**Background**
We lease cleaning machines to hotels. Our customers want corridors and lobbies disinfected several times a day without tying up staff. We need a self-driving disinfection spray robot with its own charging dock. It leaves the dock on schedule, drives the corridors, sprays a weak hypochlorous acid solution as a fine mist, and returns to charge.

**Goals**
- Carry 15 L of solution.
- Spray at least 1.8 L/h at full output, in droplets under 10 µm so that carpets stay dry, from at least 1.1 m above the floor.
- Run five hours on a charge at half output, then recharge within five hours.
- Drive rounds at 0.6 m/s or more, and stop within 0.3 m.
- Cross 5 mm steps and climb 5 degree ramps with a full load, and stay put on them without power.
- Stop before stairs, and on touching anything in its way.
- Let staff wheel it by hand when it is stopped or switched off.
- Let a technician take out the battery and the mist-making parts while the robot stands.

**Constraints**
- At most 550 mm across, turning on the spot, and at most 1.45 m tall.
- At most 55 kg empty, for a two-person lift.
- Filled from a can over an edge no higher than 750 mm.
- A 20 N press on the control screen must not tilt it.
- The dock stands against a wall, at most 350 mm high and 170 mm deep. It takes 230 V from a two-flat-pin plug to GB 1002.
- Indoor use. The solution attacks many metals and rubbers, and whatever it wets must last.
- 300 robots a year. Making cost with dock: 3,500 euros at most. Tooling: 60,000 euros in all.

---

## What the corridor asks

I size for 63 kg: 48 kg empty, a little above my 44 kg estimate, plus 15 kg of liquid. A 5 degree ramp then pulls with 63 × 9.81 × sin 5° = 54 N. The 5 mm step is the harder case, because small casters meet it first. The other hard points are a tall body that people touch, and an acid fog near electronics.

## A fog that leaves carpets dry

| Way of spraying | For | Against |
|---|---|---|
| Pressure nozzles | cheap | droplets of tens of µm wet the carpet |
| Spinning disc | high output | the same, plus noise |
| Ultrasonic discs, 1.7 MHz | droplets near 3 µm from the capillary-wave formula | 150 W, and they need a steady depth |

I take six ultrasonic modules of 350 mL/h, 2.1 L/h together. A blower lifts the fog up a 50 mm duct into a stack with seven 12 mm jets, about 1.26 m up.

## Where fifteen litres should sit

Discs in the main tank would see the depth change by some 240 mm as 15 L are used. A separate chamber, held 60 mm deep by a standpipe, solves that.

The tank could stand above the chamber and feed it by gravity. But the mist unit is 264 mm tall from heat sinks to blower. On a base that ends at 239 mm, the filler would lie near 239 + 264 + 290 + 50 = 843 mm, above the 750 allowed. The tank therefore goes below, with its centre at 441 mm, and the hatch opening starts at 637 mm. The price is a pump. It gives 1 L/min against 0.035 L/min sprayed, and the rest runs back. At rest the chamber's 1.9 L drain into spare room in the tank.

A tray under tank and ports has a leak sensor, and a spill pipe that leads past battery and boards.

## Keeping both tyres on the floor

The drive wheels stand on the middle line, so the robot turns within its own 486 mm. Four casters steady it. On a rigid chassis, front casters on a 5 mm step would lift the tyres 5 × 181/318 = 2.8 mm clear, and the robot would stop.

So each tyre shares a rocker with a rear caster. The pivot is 95 mm behind the axle, and 3.2 to 3.4 degrees of swing give the tyre just over 5 mm each way. A coil-over damper adds 36 N × 116 mm = 4.2 N m to press the tyre down. I expect at least 105 N on each tyre.

| Drive, both wheels | Needed | Available |
|---|---|---|
| Thrust on the ramp | 54 N plus about 12 N rolling | 2 × 4.7 / 0.0825 = 114 N rated |
| Step from standstill (estimate) | 143 N | 291 N peak, about 165 N of grip |
| Holding without power | 54 N | 2 × 3 / 0.0825 = 73 N |

Gearless hub motors need no reducer, and reach 1.56 m/s at 180 rpm. With 140 N on a tyre and a shock factor of three:
- **Rocker**, 20 × 16 mm where it meets the pivot's lug: 420 N × 84 mm / 853 mm³ = 41 MPa. The tyre runs 56 mm to one side, which adds a twist of 420 × 56 / (0.22 × 20 × 16²) = 21 MPa. Together that is 55 MPa; 6061-T6 yields near 275.
- **Axle**, 46 mm from arm to wheel centre: 420 × 46 / 378 = 51 MPa.
- **Hub bearings**, two of 17 × 35 mm: about 210 N each, plus 84 × 82.5 / 29 = 239 N when the tyre scrubs sideways, far below their rating.

## A skin that 300 a year can pay for

Injection moulds for covers this large would use up the tooling budget. Sheet steel needs little tooling, but about 1.6 m² of it 1 mm thick weighs 12.6 kg, against 5 kg in 3 mm ABS. Vacuum forming needs only simple tools and stays light. It asks for draft, round corners and routed openings. Front and rear panels share a tool, as do left and right.

| Pieces | Material | Process |
|---|---|---|
| Skirt, shoulder, panels, deck, service door, dock housing | ABS | vacuum formed, painted |
| Hatch | ABS | laser cut, bent hot, painted |
| Tank, stack | HDPE | rotomoulded, ports cut afterwards |
| Chamber, fill bowl | PP | vacuum formed |
| Lid, guide plate; duct, standpipe | PP | laser cut; sawn pipe |
| Chassis, upper plate, chamber frame | S235, 5, 3 and 6 mm | laser cut, tapped, powder coated |
| Battery hood, end plates, shelves, brackets | DC01, 2 mm | laser cut, bent where needed, powder coated |
| Rockers, clevises | 6061-T6 | cut from plate or bar, milled, anodised |
| Column posts | 6063-T6 profile | sawn, tapped |
| Diffusers, gauge lens; sonar inserts | PC; ABS | injection moulded, in small moulds |

Bought: hub motors, dampers, casters, battery, servo drive, computer, screen, lidar, camera, sonars, pump, blower, atomizers and charger.

## Power, dock and stopping

A 25.6 V, 30 Ah battery holds 768 Wh. I put the mean load at half mist at 145 W. That is too low if the ratings hold: 75 W for atomizers, 26 for pump, blower and fans, 20 for brakes and 33 for electronics and lights make 154 W before the wheels turn. An 8 A charger refills it in 30/8 = 3.75 h, plus the taper at the end. The charger lies flat on the dock's back plate, which keeps the dock shallow. Two sprung contacts stay dead until a reed switch finds the robot's magnet.

From 0.7 m/s, a stop at 2 m/s² takes 0.12 m, and a 0.1 s delay adds 0.07 m. The front cliff sensors look at the floor 340 mm before the front casters, which leaves room. A pressure-sensitive edge runs right round the skirt's rim, since one on the front half would feel nothing in reverse.

Spring-applied brakes shut without power. A release button feeds them straight from the battery, so the robot can still be wheeled when switched off. It shuts down with a tenth of its charge left to keep that button alive. With the battery out or cut off the brakes would stay shut, so a socket under the power switch takes an outside 24 V supply, which feeds the same button.

## Wires past bare tyres, hoses in the middle

The main harness climbs the left side through 20 mm grommets. Ties under the skirt's roof hold leads away from the tyres. Leads from controller or computer to skirt and column part at two 20-pole plugs behind the service door. Hoses stay in the middle. Hoses and O-rings are FKM, and the duct's seals are EPDM.

## Building it, and opening it again

1. Rockers, casters, battery hood, electronics and lidar go on the chassis. The skirt comes down over them.
2. Upper plate, posts, tray, tank and shoulder follow, then both shelves, top plate and deck.
3. The mist unit is closed on the bench and slides in from the rear.
4. Three panels hook on, and the rear panel locks them with four screws. The battery goes in through the service door's opening, and its end plate and the door close it in.

Battery and mist unit come out from the rear with the robot standing. With its plugs pulled and eight screws out from below, skirt and column lift off as one.

## Check against the brief

| Target | Verdict |
|---|---|
| 15 L | met; the tank holds 17.5 L, so it also takes the chamber's 1.9 L |
| 1.8 L/h | to be tested; 2.1 by rating, of which 0.3 at most may settle in chamber, duct and stack, or stronger modules are needed |
| Under 10 µm | to be tested; about 3 calculated |
| Mist from 1.1 m | met, lowest jet about 1.24 |
| Five hours | **missed**: 691 Wh / 145 W = 4.8 h, because of the reserved tenth, and by the ratings 691 / 154 = 4.5 h at most; it takes 5 × 145 / 0.9 = 806 Wh, or 31.5 Ah. With a seventh more for ageing and for the guess in the load, that makes a battery of 36 Ah, which refills in 4.5 h plus taper but at the present pack's density would be 269 mm long, 45 more than fits between the end plates: a denser pack or a longer hood has to be worked out. Even 36 Ah feed only 0.9 × 922 / 5 = 166 W when new, so the load has to be measured before battery and charger are chosen |
| Recharge in 5 h | to be tested; 3.75 h plus taper, or 4.5 h plus taper with 36 Ah |
| 0.6 m/s | met, 0.7 |
| Stop in 0.3 m | to be tested; 0.19 calculated |
| 5 degree ramp, held without power | met, climbed with 114 N against 66 and held with 73 N against 54; with ballast up to 55 kg, against 70 × 9.81 × sin 5° = 60 N |
| 5 mm step | to be tested; the grip margin is thin |
| Stop before stairs | **missed** in part: straight ahead to be tested, but the front beams meet the floor 128 mm to each side, the rear ones only 38, and the tyres reach out 188, so an edge alongside can go unseen; beams further out have to be worked out |
| Stop on touch | **missed** in part: the edge runs right round, but feels only what it meets 24 to 46 mm up; table tops are left to sonars and camera, and as neither looks backward, reversing is held to 0.15 m/s. Upright edges must feel what meets the body higher up; their places have to be worked out and tested |
| Wheeled by hand | met; with the battery out or cut off it takes an outside 24 V supply in the socket, and the power board must be plugged in |
| Battery and mist parts out while standing | met; the battery is 160 × 112 mm in an opening of 260 × 126, the mist unit 220 wide between posts 230 apart |
| 550 across, 1.45 m tall | met, 486 and 1.30 m; the wider stance may take all 550 |
| 55 kg | to be weighed; 44 estimated, before ballast and the larger battery |
| Edge at 750 | met, 637 |
| 20 N on the screen | to be tested; I expect the front casters to lift at a level push of about 30 N when empty, and the body to lean back 3.2 degrees on its dampers. At screen height 44 × 9.81 × 181 / 1055 = 74 N at most topples it backward, and 44 × 9.81 × 137 / 1055 = 56 N forward, where the casters touch down only 137 mm out. That is too little where guests lean on it: skirt and casters must reach up to 32 mm further out, with ballast low down, within the 550 mm and the 55 kg, both worked out together with the grip on the step. Even then about 55 × 9.81 × 169 / 1055 = 86 N topples it, and a push test must show whether that is enough |
| Dock 350 × 170, GB 1002 plug | met, 299 × 145 with contacts out |
| Resists the solution | to be tested by long soaking, and in fog for boards and metal parts in the column; what corrodes needs a coating or another material |
| 3,500 and 60,000 euros | not costed; formed covers, shared tools, laser-cut sheet and bought drives serve it, but parts, labour and tools have to be priced before release |

Sills of more than 5 mm need a ramp strip. At full mist the load is at least 154 + 75 = 229 W, and the battery lasts about three hours at most to its last tenth.

The model below still has the old stance, battery and cliff beams, and no upright edges. I won't release it before all four are put right.

design.py (build123d, millimetres) builds the pieces and their assembly, and ends with product, the parts list, where each made piece names the folder of its shop programs. Its other words: bodies: what moves as one, the first standing still; joins: how the copies of a body hold; joints: a tree, each at 0 in the pose drawn; after: joints that move first; loose: taken away before the rest moves; stops: copies that meet at the end of a range; loops: pins that close a linkage; rolls: how it runs on the floor; springs: their two ends; cables: drawn only; order: each copy with the way it comes from, and how far; show: about six seconds of the product at work; along: threaded on before the wire is fixed; tube: a soft hose that may be pinched shut; yearly: how many are made in a year; spec: the ratings, loads, sizes and flows of such a product; drives: what moves each axis; tools: tool points with their payload. Part 1 of 5:

FILE: design.py
import functools
import math

from build123d import *

# x is the robot's left, y is rearward, z is up; the origin lies on the floor between the drive wheels.

# ---- base covers
WALL, SEAM, BOND = 3, 0.6, 0.15
BASE_R = 238
DRAFT = 1  # the drum tapers to leave its forming tool
SKIRT_Z, SLOT_Z, SLOT_TOP = 36, 205, 235
SLOT_ANGLE, SLOT_APEX = 79, -128
SLOT_SCREW_R, SLOT_SCREW_ANGLE = 218, 72
BUMPER_Z, BUMPER_TOP, BUMPER_ARC = 24, 46, 359
LIGHT_L, LIGHT_H, LIGHT_Z, LIGHT_ANGLE, LIGHT_CUTTER = 244, 16, 175, 44.5, 100
REAR_LIGHT_Z = 214  # the strip that lights the dock's face
EYE_Z, EYE_PITCH, EYE_D = 178, 25, 13
SONAR_L, SONAR_H, SONAR_Z, SONAR_ANGLES, SONAR_CAN, SONAR_PITCH = 46, 22, 253, (-53, 0, 53), 14, 23
SHOULDER_EDGE, COLUMN_Z, SHOULDER_OPENING, DRAIN_HOLE = 299, 332, 284, 36
BROW_Z, BROW_H, BROW_DEEP, BROW_ANGLE, BROW_CUTTER = 277, 12, 1.2, 51, 63
DOOR_W, DOOR_H, DOOR_Z, DOOR_CORNER, DOOR_GAP = 260, 126, 133, 12, 1  # the service door in the back of the skirt
DOOR_SCREW_ANGLE, DOOR_SCREW_PITCH, DOOR_CLEAT_ENDS, DOOR_CLEAT_DEEP, DOOR_CLEAT_T = 30, 60, (-9, 42), 14, 10
PAD_ZS, PAD_L, PAD_H, PAD_T, PAD_SCREW_ANGLE, PAD_SLEEVE_D, PAD_SLEEVE_L = (95, 125), 80, 14, 2, 7.5, 6, 3.3  # charging pads
HOMING_Z, HOMING_PITCH, HOMING_EYE = 172, 18, 8  # the dock's beacon and the two eyes that find it

# ---- column covers
HALF, CROWN_R, CORNER_R, SEAM_Y = 181, 500, 90, 125  # a seam runs down each corner
DECK_Z, DECK_EDGE, DECK_TOP, DECK_BEVEL, DECK_SEAM = 994, 1010, 1025, 13, 2  # the deck is formed apart, so a seam runs round under it, into which warm panels grow
GAUGE_Y, GAUGE_Z, GAUGE_BARS, GAUGE_PITCH, BAR_W, BAR_H = -5, 877, 9, 13, 17, 8
MIC_X, MIC_Z, MIC_HOLE, MIC_RING = 37, 855, 2, 4
HATCH_W, HATCH_H, HATCH_Z, HATCH_OPEN, FINGER_X, FINGER_D = 170, 150, 713, 110, 52, 28
HINGE_L, HINGE_RISE, HINGE_HOLES = 100, 3.5, (13, 36)
VENT_L, VENT_H, VENT_XS, VENT_ZS = 32, 6, (-36, 0, 36), range(706, 778, 12)  # in the hatch, behind the heat sinks: their air, which the blower then takes
STOP_X, SWITCH_X, RELEASE_X, BUTTON_Z, SUPPLY_Z, STOP_D, SWITCH_D = 70, -70, -30, 935, 895, 22, 19
CLEAT_W, CLEAT_DEEP, CLEAT_T, CLEAT_HOLE, CLEAT_ANGLE, TAB_ANGLE, TAB_RISE = 40, 27, 8, 17, 8, 10, 16
# A panel stands on its lower rib. Its upper rib floats on long pins, and the rear panel's upper screws lie in slots.
RIB_END, RIB_EDGE, RIB_NOTCH, RIB_SLOT, RIB_SLIDE, RIB_PLAY, HOOK_SLEEVE, REAR_SLOT = 136, 141, (80, 172), 8.8, 12, 3, 8, (9, 5)
RIB_PAD, RIB_PAD_AT = (20, 10, 4), (105, -147)  # foam on the upper rib keeps a panel down on the shoulder, and takes up the play
SCREEN_Y, SCREEN_Z, SCREEN_TILT = -86, 1055, 16
BEZEL_W, BEZEL_H, BEZEL_BOW, BEZEL_R, BEZEL_T = 231, 159, 900, 20, 3
SCREEN_SEAT, BEZEL_RISE, BEZEL_FOAM = 0.25, 1.25, 2  # the gasket between the hump and the bezel
VIEW_W, VIEW_H, SCREEN_W, SCREEN_H, SCREEN_DEEP, VESA = 192, 120, 204, 132, 16, 75
# Sections of the hump under the screen, HUMP_EDGE inside its skin: y and z of the front, y and z of the rear, width, corner.
HUMP = [(-166, 1013, 62, 1018, 323, 87), (-164, 1018, 41, 1022, 292, 67), (-163, 1022, 22, 1034, 266, 49), (-162, 1025, 6, 1053, 245, 33)]
HUMP_TOP, HUMP_EDGE = (232, 159, 20), 5
# Sections of the stack from its foot round to its mouth: y and z of the front, y and z of the rear, half width.
STACK_Y, STACK_WALL = 102, 4
STACK = [(51, 1025, 153, 1025, 51), (54.5, 1033, 149.5, 1033, 47.5), (56, 1046, 148, 1046, 46), (56, 1066, 148, 1066, 46), (56, 1094, 148, 1094, 46),
         (56, 1126, 148, 1126, 46), (56, 1160, 148, 1156, 46), (55.5, 1195, 148, 1180, 46), (54.5, 1230, 149, 1195, 46), (54, 1262, 154, 1206, 47),
         (65, 1288, 162, 1212, 47), (96, 1299, 173, 1216, 47), (130, 1300, 185, 1220, 46), (160, 1297, 197, 1224, 45), (175, 1292, 204, 1228, 42), (183, 1287, 207, 1234, 37)]
JET_D, JET_R, STACK_SCREW_R, STACK_STUD = 12, 14.5, 38, 14
RIVET_D, RIVET_HEAD, RIVET_L, RIVET_THREAD = 6, 8.5, 17, (6, 15)  # a closed rivet nut M4 has no thread in its head, grip and bulge
SPOUT_D, SPOUT_Z, SPOUT_ROOT, SPOUT_WAY = 42, 960, 3, 52  # the stack's floor drains by a spout that hangs into the duct

# ---- running gear
WHEEL_D, WHEEL_W, TRACK, AXLE_D, AXLE_FLATS, BRAKE_D, BRAKE_W = 165, 45, 330, 16, 14, 66, 18
AXLE_Z = WHEEL_D / 2
CHASSIS_Z, CHASSIS_T, CHASSIS_R = 67, 5, 229
CHASSIS_TOP = CHASSIS_Z + CHASSIS_T
CASTER_X, CASTER_Y, CASTER_D, CASTER_TRAIL, CASTER_HOLES, CASTER_SIDE, CASTER_PLATE = 90, 159, 50, 22, 38, 50, 2.5
# Each drive arm is a rocker with the drive wheel at one end and the rear caster at the other, so the tyres keep their share of the weight on steps of 5 and on ramps.
# Its pivot lies low, and so far behind the body's centre of mass that neither rated thrust nor a stop lifts the front casters.
ARM_X, ARM_W, ARM_EYE, ARM_SWING, PIVOT_Y, PIVOT_Z, PIN_D, BUSH_D = CASTER_X + CASTER_HOLES / 2, 20, 11, (-3.4, 3.2), 95, 38, 8, 10
ARM_NOSE, ARM_TOP, ARM_UNDER, ARM_BELLY, TAIL_Y, TAIL_T = -50, 104, (88, 85), 76, 130, 18
CAP_PITCH, CAP_L, CAP_W, CAP_T, LEAD_IN = 32, 48, 20, 12, 1
CLEVIS_W, CLEVIS_YS, CLEVIS_H, CLEVIS_GAP, CLEVIS_THROAT, CLEVIS_PITCH, CLEVIS_SCREW_Y, CLEVIS_DOWEL_Y = 50, (-12, 33), 40, 22.4, 16, 37, 24, -6  # forward from the pivot
BUFFER_Y, BUFFER_D, BUFFER_H, DOWEL_D, DOWEL_L, DOWEL_DEEP = -41, 15, 8, 4, 12, 8
# A coil-over damper on each arm's nose presses the tyre down and stills the body. A buffer ends the arm's way down, the damper's bump stop its way up.
DAMPER_AT, DAMPER_L, DAMPER_LEAN, DAMPER_TRAVEL, DAMPER_OUT, DAMPER_D, SPRING_SEATS, DAMPER_EYE, EYE_BORE, EYE_W = (-42, 96), 100, 16, (-7, 8), 11, 18, (26, 76), 12, 7, 8
DAMPER_POST_T, DAMPER_POST_W, DAMPER_POST_END, DAMPER_POST_PITCH, DAMPER_POST_TAP = 10, 25, 7, 15, 14

# ---- frame and what it carries
SHEET, BEND_R, CLINCH_D, INSERT_D, INSERT_DEEP = 2, 2, 5.4, 5, 7
BATTERY_W, BATTERY_L, BATTERY_H, BATTERY_Y, BATTERY_SOCKET_X, FOAM, FOAM_FITTED = 160, 224, 112, 14, 40, 6, 4
BATTERY_Z = CHASSIS_TOP + SHEET
HOOD_X, HOOD_L, HOOD_RAIL, HOOD_TOP, HOOD_STUDS, HOOD_FLANGE_ZS = 84, 220, 62, 192, (142, 152), (118, 168)
END_W, END_H, END_Z, END_SCREW_X, END_SCREW_ZS = 198, 84, 128, 92.5, (126, 160)
END_WAIST, END_WAIST_Z = 188, 114  # between the arms
# Every lead that joins controller or computer to the skirt and the column is parted at one of two plugs behind the service door.
PLUG_X, PLUG_Z, PLUG_W, PLUG_H, PLUG_PLAY, PLUG_EDGE, PLUG_PITCH, SOCKET_BACK, SOCKET_OUT, PLUG_OUT = 112, 140, 9, 33, 0.4, 12, 5, 14, 8, 22
END_Y = BATTERY_L / 2 + FOAM_FITTED
COMPUTER_Y, COMPUTER_HOLES, COMPUTER_SOCKETS, SERVO_HOLES = -22, (100, 124), (-32, -8, 16, 38), (136, 60)
SENSOR_Y, SENSOR_L, SENSOR_X, SENSOR_FOOT, SENSOR_TOP, SENSOR_SCREW = -176, 80, 46, 68, 162, (59, 25)
LIDAR_Y, LIDAR_D, LIDAR_HOLES, CAMERA_Y, CAMERA_HOLES = -170, 54, 44, -209, 50
# Two cliff sensors look down behind the rear casters. Two more look ahead and down through the scanner's slot, at the floor 340 before the front casters.
CLIFF_X, CLIFF_Y, CLIFF_HOLES, CLIFF_LEAD_AT = 38, 205, 30, (91, 116)
AHEAD_ANGLES, AHEAD_DIP, AHEAD_R, AHEAD_Z, AHEAD_W, AHEAD_FOOT, AHEAD_SCREW, AHEAD_NOTCH = (-15, 15), 40, 190, 257, 36, 155, (162, 12), (200, 16)
BASE_POSTS, BASE_POST_D, SPIGOT_D, CUSHION_T, CUSHION_FITTED = ((96, -68), (207, -22), (165, 115)), 20, 14, 3, 2.6
UPPER_Z, UPPER_T, UPPER_R = 236, 3, 230
UPPER_TOP = UPPER_Z + UPPER_T
POST, POST_XY, TOP_T, TOP_OUTLINE = 20, 125, 3, (348, 348, 300, 80)
POST_TOP = DECK_Z - TOP_T
HARNESS, SENSOR_WAY, HARNESS_D = ((161, -15), (161, 15)), (-165, 15), 20
# Cable ties keep the leads off the tyres. They hold the harness and the leads of lights and bumper under the skirt's roof, and the brakes' leads on the hood's sides
SADDLE, SADDLE_T, TIE_REACH, TIE_W, TIE_T, HARNESS_TIE_D, LEAD_TIE_D, TIE_RUN = 19, 2, 20, 3.6, 1, 12, 3, 12
PLUG_TIE, POWER_TIE, LIGHT_TIE, BUMPER_TIE, BRAKE_TIE_Y, BRAKE_TIE_Z = (144, 80), (124, 80), (186, 0), (214, 20), 70, 173
# A clip on each damper post holds the motor's cable, on its way down past the damper
CLIP_Y, CLIP_Z, CLIP_LEAN, CLIP_REACH, CLIP_W, CLIP_T, CLIP_PILLAR_L, CLIP_STUD, HUB_CABLE_D = -7.5, 157, 54, 13, 10, 1, 25, 8, 6
SHELF_Y, EAR_H, EAR_HOLE, CHAMBER_SHELF_Z, CHAMBER_SHELF_Y, SHELF_HOLES = 114, 28, 19, 840, 150, ((-104, -98), (104, -98))
SPEAKER_AT, SPEAKER_HOLES, SPEAKER_D, TOP_SCREW_Y = (0, -176), 60, 42, -8
# Boards: length, width, and the pitches of their screws.
BOARD_T, BOARD_RISE = 1.6, 6
POWER_BOARD, CONTROL_BOARD, MIST_BOARD, DOCK_BOARD, GAUGE_BOARD = (160, 84, 150, 74), (140, 70, 130, 60), (150, 66, 140, 56), (84, 56, 74, 46), (44, 150, 0, 138)
CONTROL_Y, MIST_Y = 86, -115
# Where each lead plugs into its board.
POWER_PLUGS = {"battery": (-60, 18), "charge": (-60, -4), "servo drive": (72, 23), "mist": (72, 7), "switch": (-66, -20), "stop": (-58, -33),
               "computer": (72, -22), "screen": (44, -33), "controller": (65, -10), "lidar": (58, -33), "enable": (-42, -33), "left brake": (-8, -12.5), "right brake": (4, -12.5)}
CONTROL_PLUGS = {"supply": (-36, 29), "battery": (-17, 29), "homing": (0, 29), "rear light": (16, 29), "computer": (36, -29), "program": (0, -29),
                 "mist": (64, -18), "left sonar": (55, -11), "left cliff": (64, -4), "left light": (55, 3), "bumper": (64, 10), "rear left cliff": (55, 17),
                 "servo drive": (-64, -19), "right sonar": (-55, -13), "right cliff": (-64, -6), "front sonar": (-55, 1), "leak": (-64, 7), "right light": (-55, 13), "rear right cliff": (-64, 19)}
MIST_PLUGS = {"supply": (66, -4), **{f"atomizer {k + 1}": (50 - 12 * k, 24) for k in range(6)}, "pump": (-28, 24), "blower": (-42, 24), "float": (-56, 24),
              "bus": (-66, -12), "gauge": (-66, 6), "program": (-30, -26), "right fan": (30, 15), "left fan": (44, 15)}
GAUGE_PLUGS = {"supply": (14, 44), "probe": (-15, 0)}
DOCK_PLUGS = {"charger": (-32, 0), "contacts": (32, 4), "reed": (-14, -21), "beacon": (-32, -14)}

# ---- liquid and mist
TRAY_W, TRAY_CORNER, TRAY_H, TRAY_T, TRAY_DRAFT, TONGUE_W, TONGUE_Y, MAT_T = 296, 115, 43, 3, 2, 80, 214, 4
FLOOR_T = 2.6  # the sheet is blown into a bubble before it is drawn, which leaves a basin thinnest where it is deepest
TRAY_FLOOR = UPPER_TOP + MAT_T + FLOOR_T
TRAY_TOP = TRAY_FLOOR + TRAY_H - TRAY_T
SPILL_AT, SPILL_D, SPILL_RIM, SPILL_END, LEAK_AT = (-129, 47), 12, 4, 55, (-128, 15)
BEARER_X, BEARER_W, BEARER_L, BEARER_H, BEARER_R = 70, 30, 180, 50, 4
TANK_W, TANK_H, TANK_WALL, TANK_BOW, TANK_CORNER, TANK_EDGE = 264, 290, 4, 1100, 50, 12  # its corners stand between the four column posts, which keep it from sliding
TANK_Z = TRAY_FLOOR + BEARER_H
TANK_TOP = TANK_Z + TANK_H
TANK_SHELF_Z = TANK_TOP + FOAM_FITTED
FILLER_AT, FILLER_D, FILLER_THREAD, CAP_THREAD, BOSS_D, BOSS_H, COLLAR_D, DRAIN_AT, DRAIN_Z = (0, 72), 64, 58, 50, 25, 10, 30, (0, 70), 263
BOWL_W, BOWL_L, BOWL_Y, BOWL_H, BOWL_FLOOR_R, BOWL_T = 168, 142, 99, 37, 42, 3
FEED_AT, RETURN_AT, FLOAT_AT, PUMP_IN_AT, LANCE_AT, PROBE_AT = (55, -31), (-55, -31), (0, -31), (55, -66), (20, -2), (-22, -2)
PUMP_HOLES = [(x, y) for x in (22, 88) for y in (-93, -66)]
CHAMBER_Y, CHAMBER_W, CHAMBER_L, CHAMBER_H, CHAMBER_T, CHAMBER_DRAFT, CHAMBER_FLANGE = 40, 180, 200, 105, 3, 3, 17
FRAME_Z, FRAME_T, FRAME_SCREW_AT, UNIT_LIFT, DUCT_LIFT = CHAMBER_SHELF_Z + SHEET, 6, (102, 138), 22, 40
CHAMBER_TOP = FRAME_Z + FRAME_T + CHAMBER_T
CHAMBER_FLOOR = CHAMBER_TOP - CHAMBER_H
ATOMIZERS, LIQUID_DEPTH = [(x, y) for y in (11, 57) for x in (-52, 0, 52)], 60
SINK_W, SINK_DEEP, SINK_FIN, SINK_TAP = 44, 43, 23, 8
SHROUD_T, SHROUD_X, SHROUD_YS, SHROUD_H, SHROUD_NOTCH, SHROUD_NOTCH_Y = 1.5, 76, (-11, 121), 42, (16, 20), 99
FAN, FAN_DEEP, FAN_BORE, FAN_HOLES, FAN_X, FAN_SLOT, FAN_SLOT_PITCH = 40, 20, 38, 32, 27, 5, 6.5
WELL_D, WELL_DEEP, STANDPIPE_D, STANDPIPE_WALL, STANDPIPE_TAIL, BLEED_D = 34, 4, 19, 2, 30, 3
LID_T, SLEEVE_D, GUIDE_Y, GUIDE_W, GUIDE_H, GUIDE_L, GUIDE_T = 10, 6, 69, 140, 25, 58, 3
LID_Z = CHAMBER_TOP + FOAM_FITTED
LID_SCREWS = [(x, CHAMBER_Y + y) for s in (-1, 1) for t in (-1, 1) for x, y in ((s * 101, t * 55), (s * 48, t * 111))]
BLOWER_AT, BLOWER_MOUTH, BLOWER_HOLES, DUCT_D, DUCT_WALL, DUCT_TOP = (-52, -32), (26, 48), 50, 50, 2, 974
SEAL_D, SEAL_RISE, CUFF_D, DUCT_COLLAR_D = 58, 3, 56, 64

# ---- dock
DOCK_W, DOCK_H, DOCK_Y, DOCK_DEEP, DOCK_Z, DOCK_DRAFT = 232, 292, 284, 86, 7, 2
DOCK_BACK = DOCK_Y + DOCK_DEEP
NOSE_W, NOSE_H, NOSE_Y, CONTACT_TRAVEL, REED_X = 110, 84, 256, 8, 24
DOCK_CLEAT_ZS, CHARGER_Z, CHARGER_HOLES, DOCK_BOARD_Z, CORD_Z, MAINS_PLUG = (70, 235), 215, (120, 60), 100, 140, (215, 325)
KEYHOLE_X, KEYHOLE_Z, WALL_PADS, WALL_GAP = 85, 146, (196, 232), 8  # the dock's wall fixing

LOW = (Align.CENTER, Align.CENTER, Align.MIN)
CUT = Mode.SUBTRACT
SCREEN = Location((0, SCREEN_Y, SCREEN_Z), (SCREEN_TILT, 0, 0))


def tan(angle):
    return math.tan(math.radians(angle))


def bearing(r, angle, z=0):
    """A point at that angle from straight ahead, toward the robot's left."""
    return Vector(r * math.sin(math.radians(angle)), -r * math.cos(math.radians(angle)), z)


def radial(angle, z, r=0):
    """A plane that faces outward at that angle from straight ahead; its y is up."""
    return Plane(bearing(r, angle, z), bearing(1, angle + 90), bearing(1, angle))


def crown(side, across, z, inset=0):
    """A plane on a bowed face of the column, facing outward; side 0 is the front, 90 the left. Across runs along its x."""
    lean = math.degrees(math.asin(across / CROWN_R))
    return Plane(bearing(HALF - CROWN_R, side, z) + bearing(CROWN_R - inset, side + lean), bearing(1, side + lean + 90), bearing(1, side + lean))


def both(x, y):
    return [(-x, y), (x, y)]


def four(dx, dy, x=0, y=0):
    """The corners of a rectangle of those pitches."""
    return [(x + i * dx / 2, y + j * dy / 2) for j in (-1, 1) for i in (-1, 1)]


def block(xs, ys, zs, mode=Mode.ADD):
    with Locations((sum(xs) / 2, sum(ys) / 2, sum(zs) / 2)):
        Box(abs(xs[1] - xs[0]), abs(ys[1] - ys[0]), abs(zs[1] - zs[0]), mode=mode)


def rounds(d, z0, z1, places=((0, 0),), mode=Mode.ADD):
    """Upright cylinders at those places."""
    with Locations(*[(x, y, z0) for x, y in places]):
        Cylinder(d / 2, z1 - z0, align=LOW, mode=mode)


def studs(d, z0, z1, planes, mode=Mode.ADD):
    """Cylinders along the normals of those planes."""
    with Locations(*[p.offset(z0).location for p in planes]):
        Cylinder(d / 2, z1 - z0, align=LOW, mode=mode)


def circles(d, places):
    with Locations(*places):
        Circle(d / 2, mode=CUT)


def revolved(points, arc=360):
    """A solid of revolution about z from its (r, z) corners."""
    with BuildPart() as p:
        with BuildSketch(Plane.XZ):
            Polygon(*points, align=None)
        revolve(axis=Axis.Z, revolution_arc=arc)
    return p.part


def tube(outer, inner, z0, z1):
    with BuildPart() as p:
        rounds(outer, z0, z1)
        rounds(inner, z0, z1, mode=CUT)
    return p.part


def plate(flat, thickness):
    with BuildPart() as p:
        extrude(flat, thickness, dir=(0, 0, 1))
    return p.part


def bent(points, width, thickness=SHEET, radius=BEND_R):
    """A bent strip: its middle line in x and z, and its width about y = 0."""
    with BuildPart() as p:
        with BuildSketch(Plane.XZ):
            with BuildLine():
                FilletPolyline(*points, radius=radius + thickness / 2)
            trace(line_width=thickness)
        extrude(amount=width / 2, both=True)
    return p.part


def hat(foot, side, z_foot, z_top):
    """The middle line of a hat section, from the middle planes of its feet, sides and top."""
    return [(-foot, z_foot), (-side, z_foot), (-side, z_top), (side, z_top), (side, z_foot), (foot, z_foot)]


def eight_arcs(x, p, mid, q, y):
    """A face that is symmetric both ways, from the points of its first quarter."""
    flip = lambda v, sx, sy: (v.X * sx, v.Y * sy)
    arcs = []
    for s in (1, -1):
        arcs += [(flip(p, s, -s), (s * x, 0), flip(p, s, s)), (flip(p, s, s), flip(mid, s, s), flip(q, s, s)),
                 (flip(q, s, s), (0, s * y), flip(q, -s, s)), (flip(q, -s, s), flip(mid, -s, s), flip(p, -s, s))]
    return Face(Wire([Edge.make_three_point_arc(*arc) for arc in arcs]))


def cushion(w, h, bow, corner):
    """A rectangle with bowed sides and round corners: eight tangent arcs."""
    a, b, d = Vector(w / 2 - bow, 0), Vector(0, h / 2 - bow), bow - corner
    way = (b - a).normalized()
    centre = (a + b) / 2 + Vector(-way.Y, way.X) * math.sqrt(d * d - ((b - a).length / 2) ** 2)
    p, q = (centre + (centre - c).normalized() * corner for c in (a, b))
    return eight_arcs(w / 2, p, centre + (p + q - centre * 2).normalized() * corner, q, h / 2)


def column(inset=0):
    """The column's section, so far inside its skin."""
    return cushion(2 * (HALF - inset), 2 * (HALF - inset), CROWN_R - inset, CORNER_R - inset)


def ring_of_eight(r):
    return eight_arcs(r, *(Vector(r, 0).rotate(Axis.Z, a) for a in (30, 45, 60)), r)


def spanning(y0, z0, y1, z1):
    """The place and the length of a section that reaches from one point of the middle plane to another."""
    return Location((0, (y0 + y1) / 2, (z0 + z1) / 2), (math.degrees(math.atan2(z1 - z0, y1 - y0)), 0, 0)), math.hypot(y1 - y0, z1 - z0)


def at_height(shape, z):
    return shape.edges().filter_by(lambda e: abs(e.bounding_box().min.Z - z) < 0.01 and abs(e.bounding_box().max.Z - z) < 0.01)


def drum_r(z):
    return BASE_R - (z - SKIRT_Z) * tan(DRAFT)


def drum(z0, z1, inset):
    """A length of the base's cone, so far inside its skin."""
    return Solid.make_cone(drum_r(z0) - inset, drum_r(z1) - inset, z1 - z0, Plane((0, 0, z0), (math.cos(2.3), math.sin(2.3), 0), (0, 0, 1)))


def on_drum(angle, z, inset=0):
    return radial(angle, z, drum_r(z) - inset)


# ================================================================ the skin as solids; an inset gives the room inside
@functools.cache
def skirt_body(inset=0, below=0):
    """A drum, with the scanner's fan sunk into the front of its top."""
    floor, top = SLOT_Z - inset, SLOT_TOP - inset
    way = (bearing(BASE_R, SLOT_ANGLE) - Vector(0, SLOT_APEX)).normalized()
    apex = Vector(0, SLOT_APEX + 0.87 * inset / way.X)
    far = apex + way * 330
    with BuildPart() as p:
        add(drum(SKIRT_Z - below, top, inset))
        with BuildSketch(Plane.XY.offset(floor)):
            Polygon(apex, (-far.X, far.Y), (-far.X, -300), (far.X, -300), far, align=None)
        extrude(amount=50, taper=-8, mode=CUT)
        upright = [e for e in p.edges() if e.bounding_box().size.Z > 20 and e.center().Y < 0]
        fillet(upright + at_height(p.part, top) + at_height(p.part, floor).filter_by(GeomType.CIRCLE), 2 if inset else 4.3)
    return p.part


@functools.cache
def shoulder_body(inset=0, below=0):
    """A low drum that runs up into the column's section."""
    foot, edge = SLOT_TOP + SEAM - below, SHOULDER_EDGE - 0.45 * inset
    with BuildPart() as p:
        loft([Pos(Z=foot) * ring_of_eight(drum_r(foot) - inset), Pos(Z=edge) * ring_of_eight(drum_r(edge) - inset),
              Pos(Z=COLUMN_Z - inset) * column(0.4 * inset - 2)], ruled=True)
        fillet(at_height(p.part, edge), 16 - inset)
        fillet(at_height(p.part, COLUMN_Z - inset), 5 - inset)
    return p.part


@functools.cache
def column_body(inset=0):
    with BuildPart() as p:
        extrude(Pos(Z=COLUMN_Z + SEAM / 2) * column(inset), DECK_Z - DECK_SEAM - SEAM / 2 - COLUMN_Z, dir=(0, 0, 1))
    return p.part


def hump_body(inset):
    sections = [spanning(*r[:4])[0] * cushion(r[4], spanning(*r[:4])[1], BEZEL_BOW, r[5]) for r in HUMP]
    with BuildPart() as p:
        loft(sections + [SCREEN * Pos(Z=-HUMP_EDGE - SCREEN_SEAT) * cushion(*HUMP_TOP[:2], BEZEL_BOW, HUMP_TOP[2])])
        offset(amount=HUMP_EDGE - inset)
    return p.part


@functools.cache
def deck_body(inset=0, below=0):
    """A bevelled lid, and on it the hump that carries the screen."""
    edge, top = DECK_EDGE - 0.36 * inset, DECK_TOP - inset
    hump = hump_body(inset)
    with BuildPart() as p:
        loft([Pos(Z=DECK_Z - below) * column(inset - below * 0.025), Pos(Z=edge) * column(inset + 0.3),
              Pos(Z=top) * column(DECK_BEVEL + 0.47 * inset)], ruled=True)
        fillet(at_height(p.part, edge), 14 - inset)
        fillet(at_height(p.part, top), 12 - inset)
        add(hump)
    return p.part


def oval(y0, z0, y1, z1, half):
    place, length = spanning(y0, z0, y1, z1)
    points = [(half * math.sin(k * math.pi / 8), length / 2 * math.cos(k * math.pi / 8)) for k in range(16)]
    return place * Face(Wire([Edge.make_spline(points, periodic=True, parameters=list(range(17)))]))


@functools.cache
def stack_body(inset=0):
    """A round neck that flares at its foot, and bends backward into the head; the spout hangs under its floor."""
    rows = []
    for k, (y0, z0, y1, z1, half) in enumerate(STACK):
        a, b = STACK[max(k - 1, 0)], STACK[min(k + 1, len(STACK) - 1)]
        front, rear = Vector(b[1] - a[1], a[0] - b[0]), Vector(a[3] - b[3], b[2] - a[2])
        flare = math.hypot(1, 2 * (b[4] - a[4]) / (front.length + rear.length)) if k < 3 else 1
        front, rear = Vector(y0, z0) + front.normalized() * inset, Vector(y1, z1) + rear.normalized() * inset
        rows.append((front.X, front.Y, rear.X, rear.Y, half - inset * flare))
    spout, end, floor = SPOUT_D / 2 - inset, SPOUT_Z + inset, DECK_TOP + inset
    with BuildPart() as p:
        loft([oval(*r) for r in rows])
        if inset:
            split(bisect_by=Plane.XY.offset(floor))
            split(bisect_by=MOUTH.offset(-inset), keep=Keep.BOTTOM)
        with BuildSketch(Plane.XZ.offset(-STACK_Y)) as s:
            Polygon((0, end), (spout, end), (spout, floor), (SPOUT_WAY / 2, floor), (SPOUT_WAY / 2, floor + 1), (0, floor + 1), align=None)
            fillet(s.vertices().sort_by_distance((spout, floor))[0], SPOUT_ROOT + inset)
        revolve(axis=Axis((0, STACK_Y, 0), (0, 0, 1)))
    return p.part


@functools.cache
def tank_body(inset=0):
    with BuildPart() as p:
        extrude(Pos(Z=inset) * cushion(TANK_W - 2 * inset, TANK_W - 2 * inset, TANK_BOW - inset, TANK_CORNER - inset), TANK_H - 2 * inset, dir=(0, 0, 1))
        fillet(at_height(p.part, inset) + at_height(p.part, TANK_H - inset), TANK_EDGE - inset)
    return p.part


def basin(w, length, deep, draft, corner, edge, grow=0, above=0):
    """The room in a formed basin whose mouth lies at z = 0; grown by a wall, its outside."""
    with BuildPart() as p:
        for z in (above, -deep - grow):
            out = grow + z * tan(draft)
            with BuildSketch(Plane.XY.offset(z)):
                RectangleRounded(w + 2 * out, length + 2 * out, corner + out)
        loft(ruled=True)
        fillet(at_height(p.part, -deep - grow), edge + grow)
    return p.part


def tray_room(grow=0, above=0):
    """Fills the room between the posts; a tongue reaches back under the tank's drain."""
    inside, deep = TRAY_W - 2 * TRAY_T, TRAY_H - TRAY_T
    with BuildPart() as p:
        add(basin(inside, inside, deep, TRAY_DRAFT, TRAY_CORNER - TRAY_T, 4, grow, above))
        add(Pos(Y=(TONGUE_Y - TRAY_T) / 2) * basin(TONGUE_W - 2 * TRAY_T, TONGUE_Y - TRAY_T, deep, TRAY_DRAFT, 14, 4, grow, above))
    return p.part


@functools.cache
def bowl_room():
    """Slopes from just behind the hatch down to the filler; z = 0 is its floor, and it reaches on above the rim."""
    on = 1.2
    top = cushion(2 * BOWL_FLOOR_R + on * (BOWL_W - 2 * BOWL_FLOOR_R), 2 * BOWL_FLOOR_R + on * (BOWL_L - 2 * BOWL_FLOOR_R), CROWN_R, 36)
    with BuildPart() as p:
        loft([ring_of_eight(BOWL_FLOOR_R), Pos(0, on * (BOWL_Y - FILLER_AT[1]), on * BOWL_H) * top], ruled=True)
    return p.part


def chamber_room(grow=0, above=0):
    return basin(CHAMBER_W, CHAMBER_L, CHAMBER_H, CHAMBER_DRAFT, 22, 6, grow, above)


@functools.cache
def dock_room(grow=0, above=0):
    """The dock's housing lying on its face: z = 0 is its back, y is down."""
    with BuildPart() as p:
        add(basin(DOCK_W - 2 * WALL, DOCK_H - 2 * WALL, DOCK_DEEP - WALL, DOCK_DRAFT, 11, 6, grow, above))
        nose = basin(NOSE_W, NOSE_H, DOCK_Y - NOSE_Y + 10, 12, 22, 5, grow)
        add(Pos(0, DOCK_Z + DOCK_H / 2 - sum(PAD_ZS) / 2, WALL + 10 - DOCK_DEEP) * nose)
    return p.part


MOUTH = Plane(spanning(*STACK[-1][:4])[0])
DOCK = Plane((0, DOCK_BACK, DOCK_Z + DOCK_H / 2), (1, 0, 0), (0, 1, 0))
LIGHTS = [(-LIGHT_ANGLE, LIGHT_Z), (LIGHT_ANGLE, LIGHT_Z), (180, REAR_LIGHT_Z)]
EYES = [radial(0, EYE_Z).shift_origin((k * EYE_PITCH, 0, EYE_Z)).offset(drum_r(EYE_Z)) for k in (-1, 0, 1)]
PAD_SCREWS = [on_drum(180 + s * PAD_SCREW_ANGLE, z) for z in PAD_ZS for s in (-1, 1)]
DOOR = radial(180, DOOR_Z, BASE_R)
DOOR_SCREWS = [Plane(on_drum(180 + s * DOOR_SCREW_ANGLE, DOOR_Z + t * DOOR_SCREW_PITCH / 2).location * Rot(X=-DRAFT)) for t in (-1, 1) for s in (-1, 1)]
SLOT_SCREWS = [tuple(bearing(SLOT_SCREW_R, s * SLOT_SCREW_ANGLE))[:2] for s in (-1, 1)]
BASE_POST_PLACES = [p for x, y in BASE_POSTS for p in both(x, y)]
POSTS = four(2 * POST_XY, 2 * POST_XY)
SIDES = (0, 90, 270, 180)  # front, left, right, rear
CLEATS = [(side, s * CROWN_R * math.sin(math.radians(TAB_ANGLE if side == 180 else CLEAT_ANGLE))) for side in SIDES for s in (-1, 1)]
CLEAT_SCREWS = [tuple(crown(side, across, 0, WALL + BOND + CLEAT_HOLE).origin)[:2] for side, across in CLEATS]
REAR_SCREWS = [crown(side, across, z) for z in (COLUMN_Z + TAB_RISE, POST_TOP - TAB_RISE) for side, across in CLEATS[6:]]
HINGE = crown(180, HATCH_W / 2, HATCH_Z)
FIXED_LEAF, DOOR_LEAF = ([crown(180, HATCH_W / 2 + s * HINGE_HOLES[0], HATCH_Z + t * HINGE_HOLES[1]) for t in (-1, 1)] for s in (1, -1))
STOP, SWITCH, RELEASE = (crown(180, -x, BUTTON_Z) for x in (STOP_X, SWITCH_X, RELEASE_X))
SUPPLY = crown(180, -SWITCH_X, SUPPLY_Z)  # the socket for an outside supply, under the power switch
FINGER = crown(180, -FINGER_X, HATCH_Z - 40)
MICS = [crown(0, s * MIC_X, MIC_Z) for s in (-1, 1)]
MIC_HOLES = [m.shift_origin(m.from_local_coords(v)) for m in MICS for v in [Vector(), *(bearing(MIC_RING, a) for a in range(0, 360, 60))]]
GAUGE = Plane((-HALF, GAUGE_Y, GAUGE_Z), (0, -1, 0), (-1, 0, 0))
BAR_YS = [(k - (GAUGE_BARS - 1) / 2) * GAUGE_PITCH for k in range(GAUGE_BARS)]
STACK_SCREWS = [(v.X, STACK_Y + v.Y) for v in (bearing(STACK_SCREW_R, a) for a in range(0, 360, 60))]
JETS = [MOUTH.shift_origin(MOUTH.from_local_coords(v)) for v in [Vector(), *(bearing(JET_R, a) for a in range(0, 360, 60))]]
DRAIN = Plane((0, TONGUE_Y - (TRAY_TOP - DRAIN_Z) * tan(TRAY_DRAFT), DRAIN_Z), (-1, 0, 0), (0, 1, -tan(TRAY_DRAFT)))
HOMING, BEACON = Plane(on_drum(180, HOMING_Z).location * Rot(X=-DRAFT)), radial(0, HOMING_Z, -DOCK_Y)
HOMING_EYES = [HOMING.shift_origin(HOMING.from_local_coords(v)) for v in both(HOMING_PITCH / 2, 0)]
CORD = Plane((DOCK_W / 2 - DOCK_DEEP / 2 * tan(DOCK_DRAFT), DOCK_BACK - DOCK_DEEP / 2, CORD_Z), (0, 0, 1), (1, -tan(DOCK_DRAFT), 0))
REED = Plane((-REED_X, NOSE_Y, sum(PAD_ZS) / 2), (1, 0, 0), (0, -1, 0))
DOCK_CLEAT_X = DOCK_W / 2 - WALL - CLEAT_T * tan(DOCK_DRAFT)


# ================================================================ covers
LIGHT_X = (LIGHT_L - LIGHT_H) / 2
LIGHT_ENDS = [Plane(radial(angle, z).location * Pos(s * LIGHT_X, 0, math.sqrt(drum_r(z) ** 2 - LIGHT_X ** 2))) for angle, z in LIGHTS for s in (-1, 1)]


def light_path(z):
    """Radius and half angle of the arc on which a disc cutter joins a window's end holes."""
    r, wall = drum_r(z) + 12, drum_r(z) - WALL / 2
    return r, math.degrees(math.asin(LIGHT_X / wall) - math.acos((r * r + wall * wall - (LIGHT_CUTTER / 2) ** 2) / (2 * r * wall)))


def door_outline(gap=0):
    with BuildSketch(DOOR) as s:
        RectangleRounded(DOOR_W - 2 * gap, DOOR_H - 2 * gap, DOOR_CORNER - gap)
    return s.sketch


def make_skirt():
    with BuildPart() as p:
        add(skirt_body())
        add(skirt_body(WALL, 5), mode=CUT)
        for angle, z in LIGHTS:
            r, half = light_path(z)
            with BuildSketch(Plane.XY.offset(z - LIGHT_H / 2)):
                SlotArc(Edge.make_three_point_arc(*(bearing(r, angle + s * half) for s in (-1, 0, 1))), LIGHT_CUTTER)
            extrude(amount=LIGHT_H, mode=CUT)
        studs(LIGHT_H + 0.05, -12, 6, LIGHT_ENDS, CUT)
        studs(EYE_D, -10, 5, EYES, CUT)
        extrude(door_outline(), -60, mode=CUT)
        rounds(LIDAR_D + 4, SLOT_Z - 5, SLOT_Z + 2, [(0, LIDAR_Y)], CUT)
        rounds(5.5, SLOT_Z - 5, SLOT_Z + 2, SLOT_SCREWS, CUT)
        rounds(SPIGOT_D + 1, SLOT_TOP - 4, SLOT_TOP + 2, BASE_POST_PLACES + POSTS[2:], CUT)
        rounds(HARNESS_D, SLOT_TOP - 4, SLOT_TOP + 2, [*HARNESS, SENSOR_WAY], CUT)
        rounds(SPILL_D + 3, SLOT_TOP - 4, SLOT_TOP + 2, [SPILL_AT], CUT)
    return p.part


def make_service_door():
    """Lies flush in the skirt, carries the charging pads, and opens on fuses, power board and battery."""
    with BuildPart() as p:
        extrude(door_outline(DOOR_GAP), -60)
        add(drum(SKIRT_Z, SLOT_Z, 0), mode=Mode.INTERSECT)
        add(drum(SKIRT_Z, SLOT_Z, WALL), mode=CUT)
        studs(4.5, -6, 3, DOOR_SCREWS, CUT)
        studs(PAD_SLEEVE_D + 0.3, -6, 3, PAD_SCREWS, CUT)
        studs(HOMING_EYE + 0.3, -6, 3, HOMING_EYES, CUT)
    return p.part


def door_cleat_flat():
    """Its back, at y = 0, follows the inside of the skirt; its short end lies behind the door."""
    r, (short, long) = drum_r(DOOR_Z) - WALL - BOND, DOOR_CLEAT_ENDS
    with BuildSketch() as s:
        with Locations(((short + long) / 2, -DOOR_CLEAT_DEEP / 2 + 1)):
            Rectangle(long - short, DOOR_CLEAT_DEEP + 2)
        with Locations((0, -r)):
            Circle(r, mode=Mode.INTERSECT)
        fillet(s.vertices().group_by(Axis.Y)[0], 4)
    return s.sketch


DOOR_CLEAT_HOLE = radial(180, DOOR_CLEAT_T / 2)


def make_door_cleat():
    with BuildPart() as p:
        extrude(door_cleat_flat(), DOOR_CLEAT_T)
        studs(INSERT_D, -DOOR_CLEAT_DEEP, 1, [DOOR_CLEAT_HOLE], CUT)
    return p.part


BROW_PATH_R = drum_r(BROW_Z + BROW_H / 2) - BROW_DEEP + BROW_CUTTER / 2


def make_shoulder():
    with BuildPart() as p:
        add(shoulder_body())
        add(shoulder_body(WALL, 5), mode=CUT)
        with BuildSketch(Plane.XY.offset(COLUMN_Z - 5)):
            RectangleRounded(SHOULDER_OPENING, SHOULDER_OPENING, 16)
        extrude(amount=8, mode=CUT)
        rounds(6, COLUMN_Z - 5, COLUMN_Z + 2, CLEAT_SCREWS, CUT)
        rounds(HARNESS_D, COLUMN_Z - 5, COLUMN_Z + 2, HARNESS, CUT)
        for angle in SONAR_ANGLES:
            with BuildSketch(on_drum(angle, SONAR_Z, 10)):
                SlotOverall(SONAR_L, SONAR_H)
            extrude(amount=15, mode=CUT)
        with BuildSketch(Plane.XY.offset(BROW_Z)):
            SlotArc(Edge.make_three_point_arc(*(bearing(BROW_PATH_R, a) for a in (-BROW_ANGLE, 0, BROW_ANGLE))), BROW_CUTTER)
        extrude(amount=BROW_H, mode=CUT)
        studs(DRAIN_HOLE, -8, 3, [on_drum(180, DRAIN_Z)], CUT)
    return p.part


def panel(xs, ys):
    """The part of the column's wall that lies within those bounds."""
    with BuildPart() as p:
        add(column_body())
        add(column_body(WALL), mode=CUT)
        block(xs, ys, (0, 1300), Mode.INTERSECT)
    return p.part


def make_front_panel():
    with BuildPart() as p:
        add(panel((-200, 200), (-200, -SEAM_Y - SEAM)))
        studs(MIC_HOLE, -5, 2, MIC_HOLES, CUT)
    return p.part


def make_left_panel():
    return panel((100, 200), (-SEAM_Y, SEAM_Y))


def make_right_panel():
    with BuildPart() as p:
        add(panel((-200, -100), (-SEAM_Y, SEAM_Y)))
        with BuildSketch(GAUGE.offset(2)):
            with Locations(*[(0, y) for y in BAR_YS]):
                RectangleRounded(BAR_W, BAR_H, 2.5)
        extrude(amount=-8, mode=CUT)
    return p.part


def make_rear_panel():
    with BuildPart() as p:
        add(panel((-200, 200), (SEAM_Y + SEAM, 200)))
        with BuildSketch(radial(180, 0, HALF + 2)):
            with Locations((0, HATCH_Z)):
                RectangleRounded(HATCH_W + 2, HATCH_H + 2, 13)
            with Locations(*[(s.origin.X, s.origin.Z) for s in REAR_SCREWS[2:]]):
                SlotOverall(*REAR_SLOT, rotation=90)
        extrude(amount=-20, mode=CUT)
        studs(4.5, -5, 2, REAR_SCREWS[:2] + FIXED_LEAF, CUT)
        studs(STOP_D + 0.3, -5, 2, [STOP], CUT)
        studs(SWITCH_D + 0.2, -5, 2, [SWITCH, RELEASE, SUPPLY], CUT)
    return p.part


HATCH_ARC = 2 * math.degrees(math.asin((HATCH_W - 1) / 2 / CROWN_R))


def make_hatch():
    """Its edges are square to its bowed face."""
    with BuildPart() as p:
        for deep in (-2, 20):
            with BuildSketch(radial(180, HATCH_Z, HALF - deep)):
                RectangleRounded(2 * (CROWN_R - deep) * tan(HATCH_ARC / 2), HATCH_H, 12)
        loft(ruled=True)
        add(panel((-200, 200), (SEAM_Y, 200)), mode=Mode.INTERSECT)
        with BuildSketch(radial(180, 0, HALF + 2)):
            with Locations(*[(x, z) for x in VENT_XS for z in VENT_ZS]):
                SlotOverall(VENT_L, VENT_H)
        extrude(amount=-20, mode=CUT)
        studs(4.5, -5, 2, DOOR_LEAF, CUT)
        studs(FINGER_D, -5, 2, [FINGER], CUT)
    return p.part


def make_deck():
    with BuildPart() as p:
        add(deck_body())
        add(deck_body(WALL, 5), mode=CUT)
        with BuildSketch(Plane(SCREEN).offset(2)):
            RectangleRounded(SCREEN_W + 2, SCREEN_H + 2, 6)
        extrude(amount=-7, mode=CUT)
        rounds(SPOUT_WAY, DECK_TOP - 5, DECK_TOP + 2, [(0, STACK_Y)], CUT)
        rounds(4.5, DECK_TOP - 5, DECK_TOP + 2, STACK_SCREWS, CUT)
    return p.part


def make_stack():
    with BuildPart() as p:
        add(stack_body())
        add(stack_body(STACK_WALL), mode=CUT)
        studs(JET_D, -STACK_WALL - 0.5, 2, JETS, CUT)
        rounds(SPOUT_D - 2 * STACK_WALL, SPOUT_Z, SPOUT_Z + STACK_WALL, [(0, STACK_Y)], CUT)
        with Locations(*[Location((x, y, DECK_TOP), (180, 0, 0)) for x, y in STACK_SCREWS]):
            CounterSinkHole(RIVET_D / 2, RIVET_HEAD / 2, STACK_WALL + 1, 90)
    return p.part


def bezel_flat():
    with BuildSketch() as s:
        add(cushion(BEZEL_W, BEZEL_H, BEZEL_BOW, BEZEL_R))
        RectangleRounded(VIEW_W + 0.6, VIEW_H + 0.6, 1.3, mode=CUT)
    return s.sketch


def make_bezel():
    return plate(bezel_flat(), BEZEL_T)


def bezel_gasket_flat():
    with BuildSketch() as s:
        add(cushion(BEZEL_W - 1, BEZEL_H - 1, BEZEL_BOW, BEZEL_R - 0.5))
        RectangleRounded(SCREEN_W + 2, SCREEN_H + 2, 6, mode=CUT)
    return s.sketch


def make_bezel_gasket():
    return plate(bezel_gasket_flat(), BEZEL_FOAM)


def drafted_slot(z, length, height, near, far, way):
    """A slot pushed out through the front of the drum between two radii; it narrows (way 1) or widens on the way."""
    with BuildPart() as p:
        for r, less in ((near, 0), (far, way * 2 * (far - near) * tan(0.6))):
            with BuildSketch(radial(0, z, r)):
                SlotOverall(length - less, height - less)
        loft(ruled=True)
    return p.part


INSERT_BACK = WALL + BOND + 1.8


def drum_insert(z, length, height, lip):
    """A hollow pad that fills a window of the drum, flush, with a flange that is bonded behind the wall; and its hollow."""
    near, far, band = math.sqrt((drum_r(z) - 6) ** 2 - (length / 2) ** 2), drum_r(z) + 1, (z - 30, z + 30)
    with BuildPart() as hollow:
        add(drafted_slot(z, length - 4, height - 4, near - 3, far, 1))
        add(drum(*band, 2), mode=Mode.INTERSECT)
    with BuildPart() as flange:
        with BuildSketch(radial(0, z, near - 10)):
            RectangleRounded(length + 8, height + 2 * lip, 3)
        extrude(amount=60)
        add(drum(*band, WALL + BOND), mode=Mode.INTERSECT)
    with BuildPart() as p:
        add(drafted_slot(z, length - 0.3, height - 0.3, near - 1, far, 1))
        add(drum(*band, 0), mode=Mode.INTERSECT)
        add(flange.part)
        add(drum(*band, INSERT_BACK), mode=CUT)
        add(hollow.part, mode=CUT)
    return p.part, hollow.part


def make_diffuser():
    return drum_insert(LIGHT_Z, LIGHT_L, LIGHT_H, 3)[0]


CANS = [Plane((s * SONAR_PITCH / 2, -drum_r(SONAR_Z), SONAR_Z), (1, 0, 0), (0, -1, 0)) for s in (-1, 1)]


def make_sonar_insert():
    with BuildPart() as p:
        add(drum_insert(SONAR_Z, SONAR_L, SONAR_H, 2)[0])
        studs(SONAR_CAN + 0.2, -4, 2, CANS, CUT)
    return p.part


LENS_T, LENS_BOSS = 2, 8


def make_gauge_lens():
    """Nine hollow pads on a flange, with two bosses for the lamp board; z = 0 is the face that is bonded."""
    ends = [(0, s * GAUGE_BOARD[3] / 2) for s in (-1, 1)]
    with BuildPart() as p:
        with BuildSketch():
            RectangleRounded(BAR_W + 9, GAUGE_BOARD[1], 4)
        extrude(amount=-LENS_T)
        with BuildSketch():
            with Locations(*[(0, y) for y in BAR_YS]):
                RectangleRounded(BAR_W - 0.5, BAR_H - 0.5, 2.3)
        extrude(amount=WALL + 0.2, taper=1)
        with BuildSketch(Plane.XY.offset(-LENS_T)):
            with Locations(*[(0, y) for y in BAR_YS]):
                RectangleRounded(BAR_W - 4, BAR_H - 4, 1)
        extrude(amount=WALL + 0.4, taper=1, mode=CUT)
        with Locations(*[(x, y, -LENS_T - LENS_BOSS) for x, y in ends]):
            Cone(3, 3.2, LENS_BOSS, align=LOW)
        with Locations(*[(x, y, -LENS_T - LENS_BOSS) for x, y in ends]):
            Cone(1.2, 1.1, LENS_BOSS + 0.6, align=LOW, mode=CUT)
    return p.part


def make_bumper():
    """A bought safety edge, pressed over the skirt's rim right round, with its ends at the left; a touch closes the contact strip in its hollow."""
    r, top = BASE_R, BUMPER_TOP
    return revolved([(r - 3.5, BUMPER_Z), (r + 2, BUMPER_Z), (r + 4.2, BUMPER_Z + 1.5), (r + 5, BUMPER_Z + 4), (r + 5, top - 3), (r + 2.5, top), (drum_r(top), top), (r, SKIRT_Z),
                     (r - WALL, SKIRT_Z), (drum_r(top - 4) - WALL, top - 4), (r - 5, top - 4), (r - 5.2, SKIRT_Z)], BUMPER_ARC)


PAD_R = drum_r(PAD_ZS[0] - PAD_H / 2)
PAD_BACKS = [drum_r(PAD_ZS[0]) - drum_r(z) for z in PAD_ZS]  # the drum's taper sets the upper pad back

def make_charging_pad():
    """A rolled strip that lies on the service door, about +y."""
    half = math.degrees(PAD_L / 2 / (PAD_R + PAD_T / 2))
    with BuildPart() as p:
        add(Rot(Z=90 - half) * revolved([(PAD_R, -PAD_H / 2), (PAD_R + PAD_T, -PAD_H / 2), (PAD_R + PAD_T, PAD_H / 2), (PAD_R, PAD_H / 2)], 2 * half))
        studs(4.5, -2, 4, [radial(180 + s * PAD_SCREW_ANGLE, 0, PAD_R) for s in (-1, 1)], CUT)
    return p.part


def cleat_flat():
    """Its back, at y = 0, follows the inside of a panel."""
    r = CROWN_R - WALL - BOND
    with BuildSketch() as s:
        with Locations((0, -CLEAT_DEEP / 2 + 1)):
            Rectangle(CLEAT_W, CLEAT_DEEP + 2)
        with Locations((0, -r)):
            Circle(r, mode=Mode.INTERSECT)
        fillet(s.vertices().sort_by(Axis.Y)[:2], 8)
        circles(6, [(0, -CLEAT_HOLE)])
    return s.sketch


def make_cleat():
    return plate(cleat_flat(), CLEAT_T)


def rib_flat():
    """As it lies behind the front panel. Its two L-shaped slots hook on the heads of the cleat screws, the notch passes the harness,
    and behind a side panel its ends lap the panels next to it."""
    with BuildSketch() as s:
        add(column(WALL + BOND))
        with Locations((0, -RIB_EDGE)):
            Rectangle(2 * RIB_END, HALF, align=(Align.CENTER, Align.MAX), mode=Mode.INTERSECT)
            RectangleRounded(RIB_NOTCH[0], 2 * (RIB_NOTCH[1] - RIB_EDGE), 8, mode=CUT)
        for x, y in CLEAT_SCREWS[:2]:
            with Locations((x - RIB_SLIDE / 2, y)):
                SlotCenterToCenter(RIB_SLIDE, RIB_SLOT, mode=CUT)
            with Locations((x - RIB_SLIDE, y)):
                Rectangle(RIB_SLOT, CLEAT_DEEP, align=(Align.CENTER, Align.MIN), mode=CUT)
        corners = [v for v in s.vertices() if abs(v.Y + RIB_EDGE) < 0.01 or min((Vector(v) - Vector(x - RIB_SLIDE + RIB_SLOT / 2, y + RIB_SLOT / 2)).length for x, y in CLEAT_SCREWS[:2]) < 0.01]
        fillet(corners, 3)
    return s.sketch


def make_panel_rib():
    return plate(rib_flat(), CLEAT_T)


TAB_LINE, TAB_W = [(-CLEAT_DEEP, SHEET / 2), (-SHEET / 2, SHEET / 2), (-SHEET / 2, TAB_RISE + 8)], 18


def make_rear_tab():
    with BuildPart() as p:
        add(bent(TAB_LINE, TAB_W))
        rounds(5.5, -1, 3, [(-CLEAT_HOLE, 0)], CUT)
        studs(CLINCH_D, -3, 1, [radial(90, TAB_RISE)], CUT)
    return p.part


def make_dock_housing():
    with BuildPart() as p:
        add(DOCK.location * dock_room(WALL))
        add(DOCK.location * dock_room(0, 5), mode=CUT)
        block((-DOCK_W, DOCK_W), (DOCK_BACK - SEAM / 2, DOCK_BACK + 1), (0, 2 * DOCK_H), CUT)
        studs(12.2, -5, 2, [BEACON] + [radial(0, z, -NOSE_Y) for z in PAD_ZS], CUT)
        studs(8.2, -5, 2, [REED], CUT)
        studs(16.2, -5, 2, [CORD], CUT)
    return p.part


FOOT_H = 3
DOCK_LINE = [(DOCK_Y + 4, FOOT_H + SHEET / 2), (DOCK_BACK + SHEET / 2, FOOT_H + SHEET / 2), (DOCK_BACK + SHEET / 2, DOCK_Z + DOCK_H - 7)]
DOCK_PLATE_W = DOCK_W - 10
DOCK_SCREWS = [(x, z) for z in DOCK_CLEAT_ZS for x, _ in both(DOCK_CLEAT_X - CLEAT_HOLE, 0)]
DOCK_PLATE_HOLES = [(5.5, DOCK_SCREWS), (4.5, four(*CHARGER_HOLES, 0, CHARGER_Z)), (4.2, four(*DOCK_BOARD[2:], 0, DOCK_BOARD_Z)),
                    (10, [(x, z) for z in (24, 38, 52, 150, 267, 281) for x in range(-70, 71, 14) if z != 150 or abs(x) < 60])]


def keyhole():
    """Drops over the head of a 4.5 wall screw; its x is up."""
    with BuildSketch() as s:
        Circle(5.5)
        with Locations((6, 0)):
            SlotCenterToCenter(12, 5)
    return s.sketch


def make_dock_plate():
    """Foot and back of the dock, with rows of vents and two keyholes for the wall; its x is the product's y."""
    with BuildPart() as p:
        add(bent(DOCK_LINE, DOCK_PLATE_W))
        for d, places in DOCK_PLATE_HOLES:
            studs(d, -1, 3, [Plane((DOCK_BACK, y, z), z_dir=(1, 0, 0)) for y, z in places], CUT)
        for y, z in both(KEYHOLE_X, KEYHOLE_Z):
            extrude(Plane((DOCK_BACK, y, z), (0, 0, 1), (1, 0, 0)) * keyhole(), SHEET, dir=(1, 0, 0), mode=CUT)
    return p.part


# ================================================================ chassis and running gear
CASTERS = four(2 * CASTER_X, 2 * CASTER_Y)
CASTER_SCREWS = [p for x, y in CASTERS for p in four(CASTER_HOLES, CASTER_HOLES, x, y) if y < 0 or abs(p[0]) < ARM_X]
TAIL_SCREWS = [(s * ARM_X, CASTER_Y + t * CASTER_HOLES / 2) for s in (-1, 1) for t in (-1, 1)]
CLEVIS_SCREWS, CLEVIS_DOWELS = ([(s * ARM_X + t * CLEVIS_PITCH / 2, PIVOT_Y - y) for s in (-1, 1) for t in (-1, 1)] for y in (CLEVIS_SCREW_Y, CLEVIS_DOWEL_Y))
BUFFERS = both(ARM_X, BUFFER_Y)
ARM_FACE, DAMPER_WAY = ARM_X + ARM_W / 2, Vector(0, 0, 1).rotate(Axis.X, DAMPER_LEAN)
DAMPER_FOOT = Vector(0, *DAMPER_AT)
DAMPER_HEAD = DAMPER_FOOT + DAMPER_WAY * DAMPER_L
DAMPER_POSTS = both(ARM_FACE - DAMPER_POST_T / 2, DAMPER_HEAD.Y)
DAMPER_POST_HOLES = [(0, s * DAMPER_POST_PITCH / 2) for s in (-1, 1)]
DAMPER_POST_SCREWS = [(x, y + dy) for x, y in DAMPER_POSTS for _, dy in DAMPER_POST_HOLES]
CLIFF_SCREWS = [(s * CLIFF_X + t * CLIFF_HOLES / 2, CLIFF_Y) for s in (-1, 1) for t in (-1, 1)]
HOOD_NUTS = four(*HOOD_STUDS, 0, BATTERY_Y)
SENSOR_SCREWS = four(2 * SENSOR_SCREW[0], 2 * SENSOR_SCREW[1], 0, SENSOR_Y)
CLIFF_LEADS = both(*CLIFF_LEAD_AT)
